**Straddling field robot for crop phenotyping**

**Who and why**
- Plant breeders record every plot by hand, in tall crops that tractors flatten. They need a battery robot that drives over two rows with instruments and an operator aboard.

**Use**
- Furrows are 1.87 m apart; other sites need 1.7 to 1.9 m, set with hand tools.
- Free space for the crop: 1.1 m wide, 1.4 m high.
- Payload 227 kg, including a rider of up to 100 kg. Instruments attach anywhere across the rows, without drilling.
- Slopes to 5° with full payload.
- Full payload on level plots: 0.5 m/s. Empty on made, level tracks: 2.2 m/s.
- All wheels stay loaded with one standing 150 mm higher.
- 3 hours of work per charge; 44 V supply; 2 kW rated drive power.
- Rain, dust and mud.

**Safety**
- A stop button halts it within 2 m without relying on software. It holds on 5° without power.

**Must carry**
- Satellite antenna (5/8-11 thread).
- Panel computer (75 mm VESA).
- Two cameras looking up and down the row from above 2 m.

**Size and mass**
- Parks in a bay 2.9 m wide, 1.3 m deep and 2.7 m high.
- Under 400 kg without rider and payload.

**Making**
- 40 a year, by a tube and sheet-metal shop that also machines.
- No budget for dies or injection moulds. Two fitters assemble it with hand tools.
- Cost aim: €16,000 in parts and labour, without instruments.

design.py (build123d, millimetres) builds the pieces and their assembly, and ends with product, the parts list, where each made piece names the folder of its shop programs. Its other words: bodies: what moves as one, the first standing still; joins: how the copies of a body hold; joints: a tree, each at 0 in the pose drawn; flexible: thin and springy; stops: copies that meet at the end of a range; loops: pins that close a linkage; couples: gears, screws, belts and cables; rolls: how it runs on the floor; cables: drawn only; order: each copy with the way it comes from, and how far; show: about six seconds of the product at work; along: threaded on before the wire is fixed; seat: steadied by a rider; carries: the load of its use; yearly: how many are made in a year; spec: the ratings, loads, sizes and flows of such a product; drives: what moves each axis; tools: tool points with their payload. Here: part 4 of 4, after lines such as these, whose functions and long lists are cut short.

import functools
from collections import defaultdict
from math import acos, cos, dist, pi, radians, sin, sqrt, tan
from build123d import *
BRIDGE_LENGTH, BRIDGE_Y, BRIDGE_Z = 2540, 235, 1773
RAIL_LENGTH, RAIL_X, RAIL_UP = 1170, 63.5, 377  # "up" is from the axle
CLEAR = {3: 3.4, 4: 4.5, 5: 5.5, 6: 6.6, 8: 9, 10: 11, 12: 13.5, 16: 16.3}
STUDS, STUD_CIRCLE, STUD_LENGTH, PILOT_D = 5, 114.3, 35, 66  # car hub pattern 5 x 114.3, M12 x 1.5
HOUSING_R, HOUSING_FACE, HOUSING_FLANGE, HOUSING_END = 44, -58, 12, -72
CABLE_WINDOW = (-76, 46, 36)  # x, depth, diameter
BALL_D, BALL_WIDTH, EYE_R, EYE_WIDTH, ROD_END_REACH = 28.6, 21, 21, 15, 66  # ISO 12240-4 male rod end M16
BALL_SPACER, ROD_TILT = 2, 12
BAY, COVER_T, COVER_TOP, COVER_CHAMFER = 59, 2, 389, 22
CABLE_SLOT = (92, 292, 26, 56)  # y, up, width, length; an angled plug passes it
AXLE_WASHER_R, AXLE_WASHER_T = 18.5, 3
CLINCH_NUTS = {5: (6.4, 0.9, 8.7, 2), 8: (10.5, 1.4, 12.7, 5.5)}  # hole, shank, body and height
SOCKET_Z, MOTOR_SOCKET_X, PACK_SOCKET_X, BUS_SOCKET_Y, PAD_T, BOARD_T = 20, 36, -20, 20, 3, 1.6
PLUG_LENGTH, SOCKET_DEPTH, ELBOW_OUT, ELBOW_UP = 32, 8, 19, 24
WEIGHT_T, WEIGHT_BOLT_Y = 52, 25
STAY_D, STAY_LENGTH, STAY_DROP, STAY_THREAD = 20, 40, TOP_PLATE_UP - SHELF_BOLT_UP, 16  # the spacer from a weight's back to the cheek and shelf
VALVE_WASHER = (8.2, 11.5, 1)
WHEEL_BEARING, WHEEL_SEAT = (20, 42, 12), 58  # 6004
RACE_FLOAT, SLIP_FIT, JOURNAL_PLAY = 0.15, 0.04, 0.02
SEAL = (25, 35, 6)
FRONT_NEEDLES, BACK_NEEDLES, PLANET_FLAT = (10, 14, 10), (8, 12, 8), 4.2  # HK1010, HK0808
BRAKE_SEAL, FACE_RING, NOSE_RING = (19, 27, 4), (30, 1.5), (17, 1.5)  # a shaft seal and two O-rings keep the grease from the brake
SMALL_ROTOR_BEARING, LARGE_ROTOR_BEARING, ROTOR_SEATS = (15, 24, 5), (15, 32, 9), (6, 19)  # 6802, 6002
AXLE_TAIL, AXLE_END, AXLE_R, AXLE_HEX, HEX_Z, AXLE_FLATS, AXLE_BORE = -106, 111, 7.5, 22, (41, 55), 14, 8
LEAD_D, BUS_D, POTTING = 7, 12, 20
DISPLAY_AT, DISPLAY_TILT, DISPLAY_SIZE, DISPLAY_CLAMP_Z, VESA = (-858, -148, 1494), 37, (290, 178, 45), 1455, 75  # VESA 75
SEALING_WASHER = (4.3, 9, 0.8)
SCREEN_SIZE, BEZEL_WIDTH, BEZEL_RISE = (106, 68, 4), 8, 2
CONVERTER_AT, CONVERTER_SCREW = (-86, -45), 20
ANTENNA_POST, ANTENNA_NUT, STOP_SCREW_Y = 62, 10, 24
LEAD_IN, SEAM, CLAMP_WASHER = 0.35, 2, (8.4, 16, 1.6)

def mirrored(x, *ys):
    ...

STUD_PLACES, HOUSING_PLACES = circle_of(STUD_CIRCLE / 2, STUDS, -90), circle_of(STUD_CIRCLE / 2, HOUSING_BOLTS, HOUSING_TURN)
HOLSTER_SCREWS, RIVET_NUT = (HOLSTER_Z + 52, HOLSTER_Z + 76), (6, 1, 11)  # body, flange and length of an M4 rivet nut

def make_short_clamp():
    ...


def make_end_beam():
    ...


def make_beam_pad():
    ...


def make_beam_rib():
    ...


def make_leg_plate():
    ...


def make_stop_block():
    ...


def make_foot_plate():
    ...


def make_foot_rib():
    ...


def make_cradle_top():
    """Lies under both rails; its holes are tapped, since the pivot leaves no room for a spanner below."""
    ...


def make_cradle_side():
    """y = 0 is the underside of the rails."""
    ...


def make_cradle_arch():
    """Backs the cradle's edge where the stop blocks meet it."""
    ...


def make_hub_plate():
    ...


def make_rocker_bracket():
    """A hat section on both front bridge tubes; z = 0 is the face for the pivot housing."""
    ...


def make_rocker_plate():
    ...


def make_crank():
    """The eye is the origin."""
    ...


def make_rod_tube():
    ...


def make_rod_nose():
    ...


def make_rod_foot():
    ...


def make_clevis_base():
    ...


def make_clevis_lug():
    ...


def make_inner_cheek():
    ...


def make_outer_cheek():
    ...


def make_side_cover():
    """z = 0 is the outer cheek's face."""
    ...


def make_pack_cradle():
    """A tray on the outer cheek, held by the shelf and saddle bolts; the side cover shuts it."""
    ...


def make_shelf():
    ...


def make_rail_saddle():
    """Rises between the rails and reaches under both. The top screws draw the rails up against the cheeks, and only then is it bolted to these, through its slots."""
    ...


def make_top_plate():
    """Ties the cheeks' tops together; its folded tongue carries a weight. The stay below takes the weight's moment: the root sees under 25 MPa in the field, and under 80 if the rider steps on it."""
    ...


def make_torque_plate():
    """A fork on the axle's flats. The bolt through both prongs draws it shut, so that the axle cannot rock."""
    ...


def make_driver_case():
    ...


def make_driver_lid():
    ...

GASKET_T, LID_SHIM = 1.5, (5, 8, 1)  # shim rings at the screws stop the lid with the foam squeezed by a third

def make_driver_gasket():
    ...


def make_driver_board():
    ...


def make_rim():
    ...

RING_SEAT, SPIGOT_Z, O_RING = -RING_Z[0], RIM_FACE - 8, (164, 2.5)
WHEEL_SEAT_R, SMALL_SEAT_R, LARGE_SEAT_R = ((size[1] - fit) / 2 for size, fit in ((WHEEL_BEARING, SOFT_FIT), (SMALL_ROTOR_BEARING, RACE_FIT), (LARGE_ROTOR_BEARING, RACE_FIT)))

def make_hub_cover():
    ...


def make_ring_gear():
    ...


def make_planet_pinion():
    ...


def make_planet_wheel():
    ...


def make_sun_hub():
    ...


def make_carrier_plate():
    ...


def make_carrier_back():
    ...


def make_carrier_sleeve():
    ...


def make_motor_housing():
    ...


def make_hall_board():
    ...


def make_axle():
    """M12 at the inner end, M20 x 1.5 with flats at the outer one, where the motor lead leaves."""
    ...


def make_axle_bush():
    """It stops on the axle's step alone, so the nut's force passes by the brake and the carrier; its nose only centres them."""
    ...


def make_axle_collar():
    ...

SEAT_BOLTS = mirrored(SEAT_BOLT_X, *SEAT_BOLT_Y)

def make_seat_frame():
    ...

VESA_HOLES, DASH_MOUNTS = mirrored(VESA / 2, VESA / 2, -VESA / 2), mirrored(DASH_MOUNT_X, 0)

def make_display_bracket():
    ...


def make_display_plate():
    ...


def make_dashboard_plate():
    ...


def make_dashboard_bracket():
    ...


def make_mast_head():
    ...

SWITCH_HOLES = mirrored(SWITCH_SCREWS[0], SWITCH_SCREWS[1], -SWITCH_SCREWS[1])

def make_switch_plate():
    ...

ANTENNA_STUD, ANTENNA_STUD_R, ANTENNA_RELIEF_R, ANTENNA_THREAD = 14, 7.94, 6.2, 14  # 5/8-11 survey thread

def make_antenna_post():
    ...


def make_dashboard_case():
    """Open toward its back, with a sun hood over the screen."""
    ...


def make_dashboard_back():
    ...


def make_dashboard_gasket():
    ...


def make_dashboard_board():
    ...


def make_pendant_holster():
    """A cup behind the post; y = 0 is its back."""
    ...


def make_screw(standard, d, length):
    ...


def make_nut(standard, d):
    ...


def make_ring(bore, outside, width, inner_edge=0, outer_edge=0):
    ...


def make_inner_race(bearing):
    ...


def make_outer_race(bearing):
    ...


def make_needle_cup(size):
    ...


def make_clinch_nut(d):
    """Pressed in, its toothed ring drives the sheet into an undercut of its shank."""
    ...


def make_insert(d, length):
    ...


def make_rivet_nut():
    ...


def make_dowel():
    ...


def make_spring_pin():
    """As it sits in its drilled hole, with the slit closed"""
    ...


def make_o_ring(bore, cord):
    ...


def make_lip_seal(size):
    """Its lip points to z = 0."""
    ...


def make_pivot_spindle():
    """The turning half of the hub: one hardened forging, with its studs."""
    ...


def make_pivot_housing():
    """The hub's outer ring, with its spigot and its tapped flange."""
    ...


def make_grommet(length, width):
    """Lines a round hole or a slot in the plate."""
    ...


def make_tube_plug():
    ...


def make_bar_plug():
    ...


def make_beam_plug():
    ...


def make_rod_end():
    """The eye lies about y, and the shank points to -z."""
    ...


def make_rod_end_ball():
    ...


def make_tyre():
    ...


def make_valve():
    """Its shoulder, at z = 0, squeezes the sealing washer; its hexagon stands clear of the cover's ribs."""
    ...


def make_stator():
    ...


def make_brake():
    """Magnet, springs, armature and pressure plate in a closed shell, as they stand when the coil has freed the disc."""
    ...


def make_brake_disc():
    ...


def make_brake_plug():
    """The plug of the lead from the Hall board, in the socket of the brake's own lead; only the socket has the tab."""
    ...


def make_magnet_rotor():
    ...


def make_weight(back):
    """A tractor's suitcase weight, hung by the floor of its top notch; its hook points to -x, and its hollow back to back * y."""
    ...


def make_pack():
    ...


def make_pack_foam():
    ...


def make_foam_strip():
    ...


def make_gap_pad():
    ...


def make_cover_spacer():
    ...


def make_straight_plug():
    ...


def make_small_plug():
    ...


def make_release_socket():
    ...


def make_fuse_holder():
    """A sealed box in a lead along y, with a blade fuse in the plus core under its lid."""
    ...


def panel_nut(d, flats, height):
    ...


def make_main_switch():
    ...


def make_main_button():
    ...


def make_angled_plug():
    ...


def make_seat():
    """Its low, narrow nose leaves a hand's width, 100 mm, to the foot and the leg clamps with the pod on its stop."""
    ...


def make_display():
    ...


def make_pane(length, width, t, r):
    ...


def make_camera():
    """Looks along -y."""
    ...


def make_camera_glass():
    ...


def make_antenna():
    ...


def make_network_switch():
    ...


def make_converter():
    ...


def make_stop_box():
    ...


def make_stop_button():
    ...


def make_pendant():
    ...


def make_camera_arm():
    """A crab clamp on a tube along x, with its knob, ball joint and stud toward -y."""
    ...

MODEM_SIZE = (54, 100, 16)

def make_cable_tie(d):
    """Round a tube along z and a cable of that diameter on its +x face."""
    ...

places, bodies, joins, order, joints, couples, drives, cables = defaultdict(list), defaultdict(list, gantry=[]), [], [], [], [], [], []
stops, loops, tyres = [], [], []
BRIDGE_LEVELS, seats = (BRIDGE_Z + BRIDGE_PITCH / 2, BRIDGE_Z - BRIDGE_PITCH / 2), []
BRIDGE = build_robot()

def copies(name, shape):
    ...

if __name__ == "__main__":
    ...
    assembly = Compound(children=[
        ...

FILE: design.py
        *copies("Short clamp", make_short_clamp()),  # Short clamp
        *copies("End beam", make_end_beam()),  # End beam
        *copies("Beam pad", make_beam_pad()),  # Beam pad
        *copies("Beam rib", make_beam_rib()),  # Beam rib
        *copies("Leg plate", make_leg_plate()),  # Leg plate
        *copies("Foot plate", make_foot_plate()),  # Foot plate
        *copies("Foot rib", make_foot_rib()),  # Foot rib
        *copies("Cradle top", make_cradle_top()),  # Cradle top
        *copies("Cradle side", make_cradle_side()),  # Cradle side
        *copies("Hub plate", make_hub_plate()),  # Hub plate
        *copies("Cradle arch", make_cradle_arch()),  # Cradle arch
        *copies("Stop block", make_stop_block()),  # Stop block
        *copies("Rocker bracket", make_rocker_bracket()),  # Rocker bracket
        *copies("Rocker plate", make_rocker_plate()),  # Rocker plate
        *copies("Crank", make_crank()),  # Crank
        *copies("Rod tube", make_rod_tube()),  # Rod tube
        *copies("Rod nose", make_rod_nose()),  # Rod nose
        *copies("Rod foot", make_rod_foot()),  # Rod foot
        *copies("Clevis base", make_clevis_base()),  # Clevis base
        *copies("Clevis lug", make_clevis_lug()),  # Clevis lug
        *copies("Inner cheek", make_inner_cheek()),  # Inner cheek
        *copies("Outer cheek", make_outer_cheek()),  # Outer cheek
        *copies("Side cover", make_side_cover()),  # Side cover
        *copies("Pack cradle", make_pack_cradle()),  # Pack cradle
        *copies("Shelf", make_shelf()),  # Shelf
        *copies("Rail saddle", make_rail_saddle()),  # Rail saddle
        *copies("Top plate", make_top_plate()),  # Top plate
        *copies("Torque plate", make_torque_plate()),  # Torque plate
        *copies("Driver case", make_driver_case()),  # Driver case
        *copies("Driver lid", make_driver_lid()),  # Driver lid
        *copies("Driver gasket", make_driver_gasket()),  # Driver gasket
        *copies("Driver board", make_driver_board()),  # Driver board
        *copies("Rim", make_rim()),  # Rim
        *copies("Hub cover", make_hub_cover()),  # Hub cover
        *copies("Ring gear", make_ring_gear()),  # Ring gear
        *copies("Planet pinion", make_planet_pinion()),  # Planet pinion
        *copies("Planet wheel", make_planet_wheel()),  # Planet wheel
        *copies("Sun hub", make_sun_hub()),  # Sun hub
        *copies("Carrier plate", make_carrier_plate()),  # Carrier plate
        *copies("Carrier back", make_carrier_back()),  # Carrier back
        *copies("Carrier sleeve", make_carrier_sleeve()),  # Carrier sleeve
        *copies("Motor housing", make_motor_housing()),  # Motor housing
        *copies("Hall board", make_hall_board()),  # Hall board
        *copies("Axle", make_axle()),  # Axle
        *copies("Axle bush", make_axle_bush()),  # Axle bush
        *copies("Axle collar", make_axle_collar()),  # Axle collar
        *copies("Seat frame", make_seat_frame()),  # Seat frame
        *copies("Display bracket", make_display_bracket()),  # Display bracket
        *copies("Dashboard bracket", make_dashboard_bracket()),  # Dashboard bracket
        *copies("Display plate", make_display_plate()),  # Display plate
        *copies("Dashboard plate", make_dashboard_plate()),  # Dashboard plate
        *copies("Mast head", make_mast_head()),  # Mast head
        *copies("Switch plate", make_switch_plate()),  # Switch plate
        *copies("Antenna post", make_antenna_post()),  # Antenna post
        *copies("Dashboard case", make_dashboard_case()),  # Dashboard case
        *copies("Dashboard back", make_dashboard_back()),  # Dashboard back
        *copies("Dashboard gasket", make_dashboard_gasket()),  # Dashboard gasket
        *copies("Dashboard board", make_dashboard_board()),  # Dashboard board
        *copies("Pendant holster", make_pendant_holster()),  # Pendant holster
        *copies("Button screw M4x12", make_screw("ISO7380", 4, 12)),  # Button screw M4x12
        *copies("Button screw M4x16", make_screw("ISO7380", 4, 16)),  # Button screw M4x16
        *copies("Button screw M5x10", make_screw("ISO7380", 5, 10)),  # Button screw M5x10
        *copies("Button screw M5x12", make_screw("ISO7380", 5, 12)),  # Button screw M5x12
        *copies("Button screw M6x12", make_screw("ISO7380", 6, 12)),  # Button screw M6x12
        *copies("Button screw M8x30", make_screw("ISO7380", 8, 30)),  # Button screw M8x30
        *copies("Button screw M8x35", make_screw("ISO7380", 8, 35)),  # Button screw M8x35
        *copies("Cap screw M3x6", make_screw("ISO4762", 3, 6)),  # Cap screw M3x6
        *copies("Cap screw M3x8", make_screw("ISO4762", 3, 8)),  # Cap screw M3x8
        *copies("Cap screw M4x25", make_screw("ISO4762", 4, 25)),  # Cap screw M4x25
        *copies("Cap screw M5x14", make_screw("ISO4762", 5, 14)),  # Cap screw M5x14
        *copies("Cap screw M5x16", make_screw("ISO4762", 5, 16)),  # Cap screw M5x16
        *copies("Cap screw M5x40", make_screw("ISO4762", 5, 40)),  # Cap screw M5x40
        *copies("Cap screw M8x60", make_screw("ISO4762", 8, 60)),  # Cap screw M8x60
        *copies("Countersunk screw M5x45", make_screw("ISO10642", 5, 45)),  # Countersunk screw M5x45
        *copies("Hex bolt M5x10", make_screw("ISO4017", 5, 10)),  # Hex bolt M5x10
        *copies("Hex bolt M5x12", make_screw("ISO4017", 5, 12)),  # Hex bolt M5x12
        *copies("Hex bolt M6x20", make_screw("ISO4017", 6, 20)),  # Hex bolt M6x20
        *copies("Hex bolt M8x16", make_screw("ISO4017", 8, 16)),  # Hex bolt M8x16
        *copies("Hex bolt M8x20", make_screw("ISO4017", 8, 20)),  # Hex bolt M8x20
        *copies("Hex bolt M8x25", make_screw("ISO4017", 8, 25)),  # Hex bolt M8x25
        *copies("Hex bolt M8x35", make_screw("ISO4017", 8, 35)),  # Hex bolt M8x35
        *copies("Hex bolt M10x20", make_screw("ISO4017", 10, 20)),  # Hex bolt M10x20
        *copies("Hex bolt M12x25", make_screw("ISO4017", 12, 25)),  # Hex bolt M12x25
        *copies("Hex bolt M16x55", make_screw("ISO4017", 16, 55)),  # Hex bolt M16x55
        *copies("Hex bolt M16x60", make_screw("ISO4017", 16, 60)),  # Hex bolt M16x60
        *copies("Lock nut M5", make_nut("ISO10511", 5)),  # Lock nut M5
        *copies("Lock nut M6", make_nut("ISO10511", 6)),  # Lock nut M6
        *copies("Lock nut M8", make_nut("ISO10511", 8)),  # Lock nut M8
        *copies("Lock nut M12", make_nut("ISO10511", 12)),  # Lock nut M12
        *copies("Lock nut M16", make_nut("ISO10511", 16)),  # Lock nut M16
        *copies("Stud nut M12", make_nut("ISO10511", 12)),  # Stud nut M12
        *copies("Jam nut M16", make_nut("ISO4035", 16)),  # Jam nut M16
        *copies("Axle nut M20", make_nut("ISO4035", 20)),  # Axle nut M20
        *copies("Washer M8", make_ring(*CLAMP_WASHER)),  # Washer M8
        *copies("Washer M12", make_ring(13, 24, 2.5)),  # Washer M12
        *copies("Washer M20", make_ring(21, 2 * AXLE_WASHER_R, AXLE_WASHER_T)),  # Washer M20
        *copies("Large washer M12", make_ring(13, 2 * AXLE_WASHER_R, AXLE_WASHER_T)),  # Large washer M12
        *copies("Valve washer", make_ring(*VALVE_WASHER)),  # Valve washer
        *copies("Clinch nut M5", make_clinch_nut(5)),  # Clinch nut M5
        *copies("Clinch nut M8", make_clinch_nut(8)),  # Clinch nut M8
        *copies("Insert M4", make_insert(4, 8)),  # Insert M4
        *copies("Insert M5", make_insert(5, 6)),  # Insert M5
        *copies("Sealing washer", make_ring(*SEALING_WASHER)),  # Sealing washer
        *copies("Shim ring", make_ring(*LID_SHIM)),  # Shim ring
        *copies("Rivet nut", make_rivet_nut()),  # Rivet nut
        *copies("Ball spacer", make_ring(CLEAR[16], 21, BALL_SPACER, outer_edge=0.5)),  # Ball spacer
        *copies("Potting", make_ring(LEAD_D, AXLE_BORE - SLIP_FIT, POTTING)),  # Potting
        *copies("Dowel", make_dowel()),  # Dowel
        *copies("Spring pin", make_spring_pin()),  # Spring pin
        *copies("Bearing 6004 inner race", make_inner_race(WHEEL_BEARING)),  # Bearing 6004 inner race
        *copies("Bearing 6004 outer race", make_outer_race(WHEEL_BEARING)),  # Bearing 6004 outer race
        *copies("Bearing 6002 inner race", make_inner_race(LARGE_ROTOR_BEARING)),  # Bearing 6002 inner race
        *copies("Bearing 6002 outer race", make_outer_race(LARGE_ROTOR_BEARING)),  # Bearing 6002 outer race
        *copies("Bearing 6802 inner race", make_inner_race(SMALL_ROTOR_BEARING)),  # Bearing 6802 inner race
        *copies("Bearing 6802 outer race", make_outer_race(SMALL_ROTOR_BEARING)),  # Bearing 6802 outer race
        *copies("Needle bearing HK1010", make_needle_cup(FRONT_NEEDLES)),  # Needle bearing HK1010
        *copies("Needle bearing HK0808", make_needle_cup(BACK_NEEDLES)),  # Needle bearing HK0808
        *copies("Pivot spindle", make_pivot_spindle()),  # Pivot spindle
        *copies("Pivot housing", make_pivot_housing()),  # Pivot housing
        *copies("O-ring", make_o_ring(*O_RING)),  # O-ring
        *copies("Brake O-ring", make_o_ring(*FACE_RING)),  # Brake O-ring
        *copies("Bush O-ring", make_o_ring(*NOSE_RING)),  # Bush O-ring
        *copies("Lip seal", make_lip_seal(SEAL)),  # Lip seal
        *copies("Brake seal", make_lip_seal(BRAKE_SEAL)),  # Brake seal
        *copies("Tyre", make_tyre()),  # Tyre
        *copies("Tyre valve", make_valve()),  # Tyre valve
        *copies("Stator", make_stator()),  # Stator
        *copies("Magnet rotor", make_magnet_rotor()),  # Magnet rotor
        *copies("Brake", make_brake()),  # Brake
        *copies("Brake disc", make_brake_disc()),  # Brake disc
        *copies("Brake plug", make_brake_plug()),  # Brake plug
        *copies("Battery pack", make_pack()),  # Battery pack
        *copies("Gap pad", make_gap_pad()),  # Gap pad
        *copies("Board spacer", make_ring(3.2, 6, PAD_T)),  # Board spacer
        *copies("Cover spacer", make_cover_spacer()),  # Cover spacer
        *copies("Straight plug", make_straight_plug()),  # Straight plug
        *copies("Angled plug", make_angled_plug()),  # Angled plug
        *copies("Bus terminator", make_straight_plug()),  # Bus terminator
        *copies("Small plug", make_small_plug()),  # Small plug
        *copies("Stop plug", make_small_plug()),  # Stop plug
        *copies("Pendant plug", make_small_plug()),  # Pendant plug
        *copies("Computer plug", make_small_plug()),  # Computer plug
        *copies("Release socket", make_release_socket()),  # Release socket
        *copies("Dashboard fuse", make_fuse_holder()),  # Dashboard fuse
        *copies("Charging fuse", make_fuse_holder()),  # Charging fuse
        *copies("Socket nut", panel_nut(12, 15, 4)),  # Socket nut
        *copies("Socket nut M16", panel_nut(16, 19, 4)),  # Socket nut M16
        *copies("Main switch", make_main_switch()),  # Main switch
        *copies("Main button", make_main_button()),  # Main button
        *copies("Pack foam", make_pack_foam()),  # Pack foam
        *copies("Foam strip", make_foam_strip()),  # Foam strip
        *copies("Camera arm", make_camera_arm()),  # Camera arm
        *copies("Modem", make_pane(*MODEM_SIZE, 6)),  # Modem
        *copies("Slot grommet", make_grommet(CABLE_SLOT[3], CABLE_SLOT[2])),  # Slot grommet
        *copies("Grommet", make_grommet(CABLE_WINDOW[2], CABLE_WINDOW[2])),  # Grommet
        *copies("Tube plug", make_tube_plug()),  # Tube plug
        *copies("Bar plug", make_bar_plug()),  # Bar plug
        *copies("Beam plug", make_beam_plug()),  # Beam plug
        *copies("Rod end", make_rod_end()),  # Rod end
        *copies("Rod end ball", make_rod_end_ball()),  # Rod end ball
        *copies("Weight A", make_weight(1)),  # Weight A
        *copies("Weight B", make_weight(-1)),  # Weight B
        *copies("Weight stay", make_ring(8.4, STAY_D, STAY_LENGTH, outer_edge=0.5)),  # Weight stay
        *copies("Seat", make_seat()),  # Seat
        *copies("Display", make_display()),  # Display
        *copies("Display glass", make_pane(DISPLAY_SIZE[0] - 23, DISPLAY_SIZE[1] - 23, 2, 2)),  # Display glass
        *copies("Network switch", make_network_switch()),  # Network switch
        *copies("Converter", make_converter()),  # Converter
        *copies("Camera", make_camera()),  # Camera
        *copies("Camera glass", make_camera_glass()),  # Camera glass
        *copies("Antenna", make_antenna()),  # Antenna
        *copies("Antenna nut", panel_nut(2 * ANTENNA_STUD_R, 24, ANTENNA_NUT)),  # Antenna nut
        *copies("Stop box", make_stop_box()),  # Stop box
        *copies("Stop button", make_stop_button()),  # Stop button
        *copies("Dashboard screen", make_pane(*SCREEN_SIZE, 1)),  # Dashboard screen
        *copies("Pendant", make_pendant()),  # Pendant
        *copies("Cable tie", make_cable_tie(BUS_D)),  # Cable tie
    ])

S235, S355, HARD_STEEL, ALLOY_STEEL, CASE_STEEL, STAINLESS = "mild steel S235", "structural steel S355", "wear steel 450 HB", "alloy steel 42CrMo4", "case-hardening steel 16MnCr5", "stainless steel 303"
SHEET_ALUMINIUM, BAR_ALUMINIUM = "aluminium 5052-H32", "aluminium 6061-T6"
FOAM = "foam"  # closed-cell EPDM
GREY, DARK, BLACK, WHITE, IRON = "#697382 paint", "#3d4653 paint", "#22252b paint", "#e2e1dd paint", "#444d57 paint"
ZINC, STEEL, ALUMINIUM, CHARCOAL, PLASTIC, RUBBER = "zinc steel", "steel", "aluminium", "#343b45 plastic", "black plastic", "black rubber"
MOTOR, WEIGHT = "frameless brushless motor 100 x 20, 48 V 500 W, with thermistor", "tractor suitcase weight 19 kg"
BRAKE, MAIN = "enclosed spring-applied brake 70 x 18, 2 N m, 1 kJ a stop, 12 V 7 W", "latching push switch, IP67, 60 V 1 A"
HUB = "car wheel hub unit 5 x 114.3, sealed double-row bearing"  # made for 1600 N m of tilt in a bend; a pod asks 1230
COMPUTER, CAMERA, STOP = "panel computer with GNSS receiver, IP65, 48 V 25 W", "stereo camera, PoE 48 V 6 W", "emergency stop switch, latching, 2 NC, 60 V 2 A"
PITCH = {4: 0.7, 5: 0.8, 6: 1, 8: 1.25}


def made(folder, material, finish):
    return {"folder": folder, "material": material, "finish": finish}


def standard(name):
    return {"bought": name, "finish": ZINC}


def bought(name, finish, material, grams, *threads):
    return {"bought": name, "finish": finish, "material": material, "grams": grams, **({"threads": list(threads)} if threads else {})}


def thread(d, pitch, start, end, male=False):
    return {"male": male, "d": d, "pitch": pitch, "from": list(start), "to": list(end)}


def tapped(d, holes, depth):
    return [thread(d, PITCH[d], (x, y, 0), (x, y, depth)) for x, y in holes]

def small_plug(coding):
    return bought(f"keyed panel socket with plug, M12 {coding}, IP67, 60 V 4 A", PLASTIC, "PA6", 20, SMALL_PLUG_THREAD)


def fuse_holder(amps):
    return bought(f"in-line fuse holder, IP67, with blade fuse 58 V {amps} A", PLASTIC, "PA6", 30, *tapped(5, [(0, 0)], 9))


def weight(back):
    stay = thread(8, PITCH[8], (0, back * WEIGHT_T / 2, -STAY_DROP), (0, back * (WEIGHT_T / 2 - STAY_THREAD), -STAY_DROP))
    return bought(WEIGHT, IRON, "cast iron", 19000, stay, *[thread(12, 1.75, (x, y, 0), (x, y, -30)) for x, y in mirrored(WEIGHT_BOLT_Y, 0)])


PLUG_THREAD, SMALL_PLUG_THREAD = (thread(d, 1.5, (0, 0, 0), (0, 0, -SOCKET_DEPTH), True) for d in (16, 12))
PAYLOAD, RIDER = 227, 100

product = {
    "name": "Straddling field robot for phenotyping",
    "yearly": 40,
    "pieces": {
        "Bridge tube": made("bridge_tube", S355, GREY),
        "Leg tube": made("leg_tube", S355, GREY),
        "Pod rail": made("pod_rail", S355, GREY),
        "Rocker bar": made("rocker_bar", S355, GREY),
        "Mast": made("mast", S355, GREY),
        "Dashboard post": made("dashboard_post", S355, GREY),
        "Tube clamp": made("tube_clamp", S355, DARK),
        "Short clamp": made("short_clamp", S355, DARK),
        "End beam": made("end_beam", S355, DARK),
        "Beam pad": made("beam_pad", S355, DARK),
        "Beam rib": made("beam_rib", S355, DARK),
        "Leg plate": made("leg_plate", S355, BLACK),
        "Foot plate": made("foot_plate", S355, BLACK),
        "Foot rib": made("foot_rib", S355, BLACK),
        "Cradle top": made("cradle_top", S355, BLACK),
        "Cradle side": made("cradle_side", S355, BLACK),
        "Hub plate": made("hub_plate", S355, BLACK),
        "Cradle arch": made("cradle_arch", S355, BLACK),
        "Stop block": made("stop_block", S355, BLACK),
        "Rocker bracket": made("rocker_bracket", S355, DARK),
        "Rocker plate": made("rocker_plate", S355, DARK),
        "Crank": made("crank", S355, DARK),
        "Rod tube": made("rod_tube", S355, DARK),
        "Rod nose": made("rod_nose", S355, DARK),
        "Rod foot": made("rod_foot", S355, DARK),
        "Clevis base": made("clevis_base", S355, BLACK),
        "Clevis lug": made("clevis_lug", S355, BLACK),
        "Inner cheek": made("inner_cheek", SHEET_ALUMINIUM, WHITE),
        "Outer cheek": made("outer_cheek", SHEET_ALUMINIUM, WHITE),
        "Side cover": made("side_cover", SHEET_ALUMINIUM, WHITE),
        "Pack cradle": made("pack_cradle", SHEET_ALUMINIUM, ALUMINIUM),
        "Shelf": made("shelf", SHEET_ALUMINIUM, WHITE),
        "Rail saddle": made("rail_saddle", SHEET_ALUMINIUM, WHITE),
        "Top plate": made("top_plate", SHEET_ALUMINIUM, BLACK),
        "Torque plate": made("torque_plate", HARD_STEEL, BLACK),
        "Driver case": made("driver_case", BAR_ALUMINIUM, ALUMINIUM),
        "Driver lid": made("driver_lid", SHEET_ALUMINIUM, ALUMINIUM),
        "Driver gasket": made("driver_gasket", FOAM, "black foam"),
        "Driver board": made("driver_board", "FR4", "green"),
        "Rim": made("rim", BAR_ALUMINIUM, BLACK),
        "Hub cover": made("hub_cover", "aluminium A356", BLACK),
        "Ring gear": made("ring_gear", ALLOY_STEEL, STEEL),
        "Planet pinion": made("planet_pinion", CASE_STEEL, STEEL),
        "Planet wheel": made("planet_wheel", ALLOY_STEEL, STEEL),
        "Sun hub": made("sun_hub", CASE_STEEL, STEEL),
        "Carrier plate": made("carrier_plate", BAR_ALUMINIUM, ALUMINIUM),
        "Carrier back": made("carrier_back", BAR_ALUMINIUM, ALUMINIUM),
        "Carrier sleeve": made("carrier_sleeve", "steel C45", STEEL),
        "Motor housing": made("motor_housing", BAR_ALUMINIUM, ALUMINIUM),
        "Hall board": made("hall_board", "FR4", "green"),
        "Axle": made("axle", ALLOY_STEEL, ZINC),
        "Axle bush": made("axle_bush", ALLOY_STEEL, STEEL),
        "Axle collar": made("axle_collar", STAINLESS, "stainless steel"),
        "Seat frame": made("seat_frame", S235, BLACK),
        "Display bracket": made("display_bracket", S235, DARK),
        "Dashboard bracket": made("dashboard_bracket", S235, DARK),
        "Display plate": made("display_plate", S355, DARK),
        "Dashboard plate": made("dashboard_plate", S355, DARK),
        "Mast head": made("mast_head", S235, DARK),
        "Switch plate": made("switch_plate", S355, DARK),
        "Antenna post": made("antenna_post", STAINLESS, "stainless steel"),
        "Dashboard case": made("dashboard_case", "PA12", CHARCOAL),
        "Dashboard back": made("dashboard_back", "PA12", CHARCOAL),
        "Dashboard gasket": made("dashboard_gasket", FOAM, "black foam"),
        "Dashboard board": made("dashboard_board", "FR4", "green"),
        "Pendant holster": made("pendant_holster", "PA12", CHARCOAL),
        "Button screw M4x12": standard("ISO7380 M4x12"),
        "Button screw M4x16": standard("ISO7380 M4x16"),
        "Button screw M5x10": standard("ISO7380 M5x10"),
        "Button screw M5x12": standard("ISO7380 M5x12"),
        "Button screw M6x12": standard("ISO7380 M6x12"),
        "Button screw M8x30": standard("ISO7380 M8x30"),
        "Button screw M8x35": standard("ISO7380 M8x35"),
        "Cap screw M3x6": standard("ISO4762 M3x6"),
        "Cap screw M3x8": standard("ISO4762 M3x8"),
        "Cap screw M4x25": standard("ISO4762 M4x25"),
        "Cap screw M5x14": standard("ISO4762 M5x14"),
        "Cap screw M5x16": standard("ISO4762 M5x16"),
        "Cap screw M5x40": standard("ISO4762 M5x40"),
        "Cap screw M8x60": standard("ISO4762 M8x60"),
        "Countersunk screw M5x45": standard("ISO10642 M5x45"),
        "Hex bolt M5x10": standard("ISO4017 M5x10"),
        "Hex bolt M5x12": standard("ISO4017 M5x12"),
        "Hex bolt M6x20": standard("ISO4017 M6x20"),
        "Hex bolt M8x16": standard("ISO4017 M8x16"),
        "Hex bolt M8x20": standard("ISO4017 M8x20"),
        "Hex bolt M8x25": standard("ISO4017 M8x25"),
        "Hex bolt M8x35": standard("ISO4017 M8x35"),
        "Hex bolt M10x20": standard("ISO4017 M10x20"),
        "Hex bolt M12x25": standard("ISO4017 M12x25"),
        "Hex bolt M16x55": standard("ISO4017 M16x55"),
        "Hex bolt M16x60": standard("ISO4017 M16x60"),
        "Lock nut M5": standard("ISO10511 M5"),
        "Lock nut M6": standard("ISO10511 M6"),
        "Lock nut M8": standard("ISO10511 M8"),
        "Lock nut M12": standard("ISO10511 M12"),
        "Lock nut M16": standard("ISO10511 M16"),
        "Stud nut M12": standard("ISO10511 M12x1.5"),
        "Jam nut M16": standard("ISO4035 M16"),
        "Axle nut M20": standard("ISO4035 M20x1.5"),
        "Washer M8": standard("ISO7089 M8"),
        "Washer M12": standard("ISO7089 M12"),
        "Washer M20": standard("ISO7089 M20"),
        "Large washer M12": bought("large washer ISO 7093, 13 x 37 x 3, 300 HV", ZINC, "steel", 22),
        "Valve washer": bought("sealing washer DIN 7603 A 8 x 11.5 x 1", ALUMINIUM, "aluminium", 0.1),
        "Clinch nut M5": standard("CLINCH M5"),
        "Clinch nut M8": bought("self-clinching nut M8", ZINC, "steel", 4, thread(8, 1.25, (0, 0, CLINCH_NUTS[8][3]), (0, 0, -CLINCH_NUTS[8][1]))),
        "Insert M4": {"bought": "INSERT M4x8"},
        "Insert M5": {"bought": "INSERT M5x6"},
        "Sealing washer": {"bought": "NYLON M4"},
        "Shim ring": bought("shim ring DIN 988 5 x 8 x 1", "stainless steel", "stainless steel 304", 0.2),
        "Rivet nut": bought("blind rivet nut M4", ZINC, "steel", 1.3, thread(4, 0.7, (0, 0, RIVET_NUT[1]), (0, 0, RIVET_NUT[1] - RIVET_NUT[2]))),
        "Ball spacer": bought("rod end spacer 16 x 21 x 2", ZINC, "steel", 2),
        "Potting": bought("polyurethane potting compound", RUBBER, "resin", 0.3),
        "Dowel": {"bought": "ISO2338 5x16"},
        "Spring pin": bought("slotted spring pin ISO 8752 5 x 16", STEEL, "spring steel", 1.4),
        "Bearing 6004 inner race": {"bought": "BEARING 6004"},
        "Bearing 6004 outer race": {"bought": "BEARING 6004"},
        "Bearing 6002 inner race": {"bought": "BEARING 6002"},
        "Bearing 6002 outer race": {"bought": "BEARING 6002"},
        "Bearing 6802 inner race": {"bought": "BEARING 6802"},
        "Bearing 6802 outer race": {"bought": "BEARING 6802"},
        "Needle bearing HK1010": bought("needle bearing HK1010", STEEL, "steel", 4),
        "Needle bearing HK0808": bought("needle bearing HK0808", STEEL, "steel", 3),
        "Pivot spindle": bought(HUB, STEEL, "steel", 2100, *[thread(12, 1.5, (x, y, 0), (x, y, STUD_LENGTH), True) for x, y in STUD_PLACES]),
        "Pivot housing": bought(HUB, STEEL, "steel", 1500, *[thread(10, 1.5, (x, y, HOUSING_FACE), (x, y, HOUSING_FACE + HOUSING_FLANGE)) for x, y in HOUSING_PLACES]),
        "O-ring": {"bought": "ORING 164x2.5"},
        "Brake O-ring": {"bought": "ORING 30x1.5"},
        "Bush O-ring": {"bought": "ORING 17x1.5"},
        "Lip seal": bought("shaft seal 25 x 35 x 6", RUBBER, "rubber NBR", 4),
        "Brake seal": bought("shaft seal 19 x 27 x 4", RUBBER, "rubber NBR", 2),
        "Tyre": bought("tubeless tyre 4.00-8, chevron tread", "#2b2d31 rubber", "rubber NR", 2600),
        "Tyre valve": bought("screw-in tyre valve M8", "brass", "brass", 12, thread(8, 1.25, (0, 0, 0), (0, 0, -9), True)),
        "Stator": bought(MOTOR, "copper", "steel", 850),
        "Magnet rotor": bought(MOTOR, STEEL, "steel", 215),
        "Brake": bought(BRAKE, ZINC, "steel", 360),
        "Brake disc": bought(BRAKE, STEEL, "steel", 25),
        "Brake plug": bought("keyed two-pole in-line plug and socket with screw tab, oil-tight, 60 V 2 A", PLASTIC, "PA6", 2),
        "Battery pack": bought("lithium-ion battery 44 V 10 Ah with protection, thermistor, remote switch, precharge, 30 A fuse and keyed plug", PLASTIC, "ABS", 2500),
        "Gap pad": bought("self-adhesive acrylic thermal gap pad 58 x 24 x 3.5", "#6f8fb5 rubber", "rubber", 18),
        "Board spacer": bought("nylon spacer 6 x 3.2 x 3", "white plastic", "PA6", 0.1),
        "Cover spacer": bought("hexagon spacer M5 x 57", ALUMINIUM, "aluminium", 10, thread(5, 0.8, (0, 0, 0), (0, 0, BAY - COVER_T))),
        "Straight plug": bought("keyed panel socket with plug, M16, IP67, 60 V 30 A, 45 A peak", PLASTIC, "PA6", 30, PLUG_THREAD),
        "Angled plug": bought("keyed panel socket with angled plug, M16, IP67, 60 V 30 A", PLASTIC, "PA6", 35, PLUG_THREAD),
        "Bus terminator": bought("keyed panel socket with end plug, M16, IP67, 60 V 30 A, 120 ohm", PLASTIC, "PA6", 30, PLUG_THREAD),
        "Small plug": small_plug("Y-coded, eight poles"),
        "Stop plug": small_plug("B-coded, four poles"),
        "Pendant plug": small_plug("A-coded, four poles"),
        "Computer plug": small_plug("L-coded, four poles"),
        "Release socket": bought("keyed panel socket with sealing cap, M12 T-coded, IP67, 60 V 12 A", PLASTIC, "PA6", 12, SMALL_PLUG_THREAD),
        "Dashboard fuse": fuse_holder(3),
        "Charging fuse": fuse_holder(10),
        "Socket nut": bought("panel nut M12x1.5", PLASTIC, "PA6", 1, thread(12, 1.5, (0, 0, 0), (0, 0, 4))),
        "Socket nut M16": bought("panel nut M16x1.5", PLASTIC, "PA6", 1, thread(16, 1.5, (0, 0, 0), (0, 0, 4))),
        "Main switch": bought(MAIN, "stainless steel", "stainless steel 304", 10, thread(12, 1.5, (0, 0, 0), (0, 0, -12), True)),
        "Main button": bought(MAIN, "stainless steel", "stainless steel 304", 2),
        "Pack foam": bought("self-adhesive foam pad 100 x 110 x 3", "black foam", "foam", 3),
        "Foam strip": bought("self-adhesive foam strip 100 x 14 x 3", "black foam", "foam", 0.4),
        "Camera arm": bought("crab clamp with ball arm and 1/4-20 stud", "#25282d paint", "aluminium", 130),
        "Modem": bought("mobile modem with its own cell", CHARCOAL, "PC", 110),
        "Slot grommet": bought("oval grommet 56 x 26 for 5 mm plate", RUBBER, "rubber EPDM", 4),
        "Grommet": bought("grommet 36 for 5 mm plate", RUBBER, "rubber EPDM", 3),
        "Tube plug": bought("ribbed tube plug 38.1 square", CHARCOAL, "HDPE", 7),
        "Bar plug": bought("ribbed tube plug 38.1 square, heavy wall", CHARCOAL, "HDPE", 7),
        "Beam plug": bought("ribbed tube plug 38.1 x 101.6", CHARCOAL, "HDPE", 18),
        "Rod end": bought("rod end M16, male", ZINC, "steel", 165, thread(16, 2, (0, 0, -EYE_R - 3), (0, 0, -ROD_END_REACH), True)),
        "Rod end ball": bought("rod end M16, male", "chrome", "steel", 53),
        "Weight A": weight(1),
        "Weight B": weight(-1),
        "Weight stay": bought("round spacer 20 x 8.4 x 40", ALUMINIUM, "aluminium", 28),
        "Seat": bought("padded tractor seat with low back", "#2a2c30 plastic", "steel", 4500, *tapped(8, SEAT_BOLTS, 16)),
        "Display": bought(COMPUTER, "#e9e9ea plastic", "aluminium", 1900, *tapped(5, VESA_HOLES, 10)),
        "Display glass": bought(COMPUTER, "#b9c0d2 plastic", "glass", 200),
        "Network switch": bought("8-port PoE switch, M12, IP67, 48 V 30 W", ALUMINIUM, "aluminium", 900, *tapped(4, SWITCH_HOLES, 9)),
        "Converter": bought("isolated DC converter 48 V 60 W, IP67", "#a9a9b0 paint", "aluminium", 250, *tapped(4, [(0, CONVERTER_SCREW), (0, -CONVERTER_SCREW)], 9)),
        "Camera": bought(CAMERA, ALUMINIUM, "aluminium", 170, *tapped(6, [(0, 0)], 8)),
        "Camera glass": bought(CAMERA, PLASTIC, "glass", 14),
        "Antenna": bought("GNSS survey antenna, 5/8-11 thread", "#cfd5d8 plastic", "ASA", 400, thread(2 * ANTENNA_STUD_R, 2.309, (0, 0, 0), (0, 0, ANTENNA_STUD + 2))),
        "Antenna nut": bought("jam nut 5/8-11", ZINC, "steel", 20, thread(2 * ANTENNA_STUD_R, 2.309, (0, 0, 0), (0, 0, ANTENNA_NUT))),
        "Stop box": bought(STOP, CHARCOAL, "PC", 110, *tapped(4, mirrored(STOP_SCREW_Y, 0), 9)),
        "Stop button": bought(STOP, "#d0202a plastic", "PC", 12),
        "Dashboard screen": bought("4.3 inch serial touch display 5 V 1.5 W", "#aab4bd plastic", "glass", 60),
        "Pendant": bought("joystick pendant, CAN, 5 V", PLASTIC, "ABS", 160),
        "Cable tie": {**bought("cable tie 4.8 x 200", PLASTIC, "PA6", 1), "flexible": True},
    },
    "bodies": dict(bodies),
    "joins": joins,
    # The track is set from 1500 to 2070 by sliding end frames and cranks along their tubes; it is drawn clamped, and is no joint here
    "joints": joints,
    "stops": stops,
    "loops": loops,
    "couples": couples,
    "drives": drives,
    "rolls": {"along": [0, -1, 0], "wheels": tyres},
    # The payload counts the rider; instruments clamp across both lower bridge tubes, and the tool point lies midway between them. Fully loaded it takes slopes to 5 degrees for short climbs only; rated torque holds it up not quite 2.
    # Its brakes hold it on 9 degrees; with the pods free to rock it tips at 13.8, and at 9.5 with the whole payload on a front tube. Speed and ramps are derated for load and slope: see Limits.
    "tools": [{"on": BRIDGE[-BRIDGE_Y, -1], "at": [0, 0, BRIDGE_LEVELS[1]], "payload_kg": PAYLOAD}],
    "carries": [{"on": seats, "newtons": RIDER * 9.81}, {"on": list(BRIDGE.values()), "newtons": (PAYLOAD - RIDER) * 9.81}],
    "seat": seats[0],
    # Electrics
    # Traction rail: four 44 V 10 Ah packs, each fused at 30 A, in parallel on the bus cable. A drive draws 12 A rated and 30 A at most; its phases carry 43 A for 5 s at peak torque.
    # Each pack reaches its own driver by a slack 7 mm lead with a keyed plug, which also carries the pack's remote switch core.
    # Main switch: the latching switch on the dashboard closes that core for all four packs. Each precharges its output, and joins the rail once it is within 1 V of it. Switched off, all outside the packs is dead.
    # Bus: one 12 mm cable with the traction rail, CAN at 250 kbit/s, both poles of the stop loop, the remote switch core and the release core: left rear, left front, over the bridge, right front, right rear.
    # A 7 mm lead goes on from each end, to the dashboard and to the charging socket behind the right pod, where the charger takes the end plug's place.
    # Fuses: on each driver board 30 A for the bridge, 1 A for the logic, 1 A for the release and 20 A for each bus socket. The two thin leads have sealed in-line fuses at their bus plugs: 3 A to the dashboard, 10 A to the charging socket.
    # Dashboard sockets: bus Y-coded, stop button B, pendant (5 V) A, computer (44 V) L. No plug fits another's socket, nor the T-coded release socket.
    # Motors: each has a driver board with six MOSFETs, 720 uF of hybrid capacitors for 22 A of ripple, and ceramics at each half bridge. Its 7 mm lead brings three phases, 5 V, ground, three Hall signals, the winding's thermistor and the brake's two cores through the hollow axle. There are no encoders or fans.
    # Brakes: a spring-applied brake on each rotor gives 57 N m at the wheel; 12 V 0.6 A from the driver's brake output frees it. They close at rest, at a stop, at a fault and without power.
    # Release: to push or tow a dead robot, 12 V 2.4 A from a vehicle or a small battery goes on the release socket. It reaches each coil by a diode and a MOSFET of its own, past packs, logic fuse, relay and controller.
    # The bridges stay off meanwhile, and pulling that plug closes the brakes. Chock the wheels first on a slope.
    # Stop loop: the traction rail, fused at 1 A, feeds a small relay on each driver board through the mushroom button, which has a contact in each pole. Two contacts of that relay in series feed the gate drivers and the brake.
    # When either pole opens, all MOSFETs turn off and the brakes close, whatever the controllers do. At the speeds under Limits it stands within 1.5 m, plus reaction time, and no brake takes over 400 J. No contact carries the motors' current, and the bridges stay on the packs.
    # Limits in the drivers: 90 N m a wheel when driving and 61 N m when braking. Peak torque is for turns at a crawl. From 120 C in the winding the torque is taken down.
    # Each driver board has a tilt sensor, and the mean of both pods' pitch is the bridge's. Slope and ramp together stay under 0.12 g; past 7 degrees it only creeps back.
    # In the field the speed is held so low that a furrow which stops both leading wheels cannot tip it. Level and on 5 degrees that is 0.9 and 0.7 m/s with an empty bridge, 0.8 and 0.5 with the full payload centred,
    # and 0.6 and 0.25 with all of it on one tube, which is assumed until the load is set on the dashboard. The full 2.48 m/s is for made, level tracks with an empty bridge.
    # Driving downhill charges the packs, so the charger ends at 49.2 V, short of their 50.4. If the rail still reaches 54 V, each driver turns its bridge off and lets its brake close.
    # Logic rails: 12 V 1 A from a 100 V step-down converter, then 5 V and 3.3 V 0.1 A, on each driver board; 5 V 1 A and 3.3 V on the dashboard board, for its screen and the pendant (CAN, coiled cord).
    # Instruments: the traction rail and CAN reach the display computer by a 7 mm lead fused at 2 A; it passes the rail on to the isolated 48 V 60 W converter.
    # The converter feeds the switch, and the switch both cameras over their green Ethernet leads. The antenna has a coaxial lead to the computer; the modem has its own cell.
    "cables": cables,
    "order": order,
    "show": [{"move": {"roll": 1000}, "seconds": 2}, {"move": {"roll": 1000}, "seconds": 0.5}, {"move": {"roll": 1800}, "seconds": 1.5}, {"move": {"roll": 0}, "seconds": 2}],
    "spec": {"grams": 354000, "size": [BRIDGE_LENGTH, RAIL_LENGTH, 2365], "volts": 44, "watts": 2000, "run_hours": 3},
}
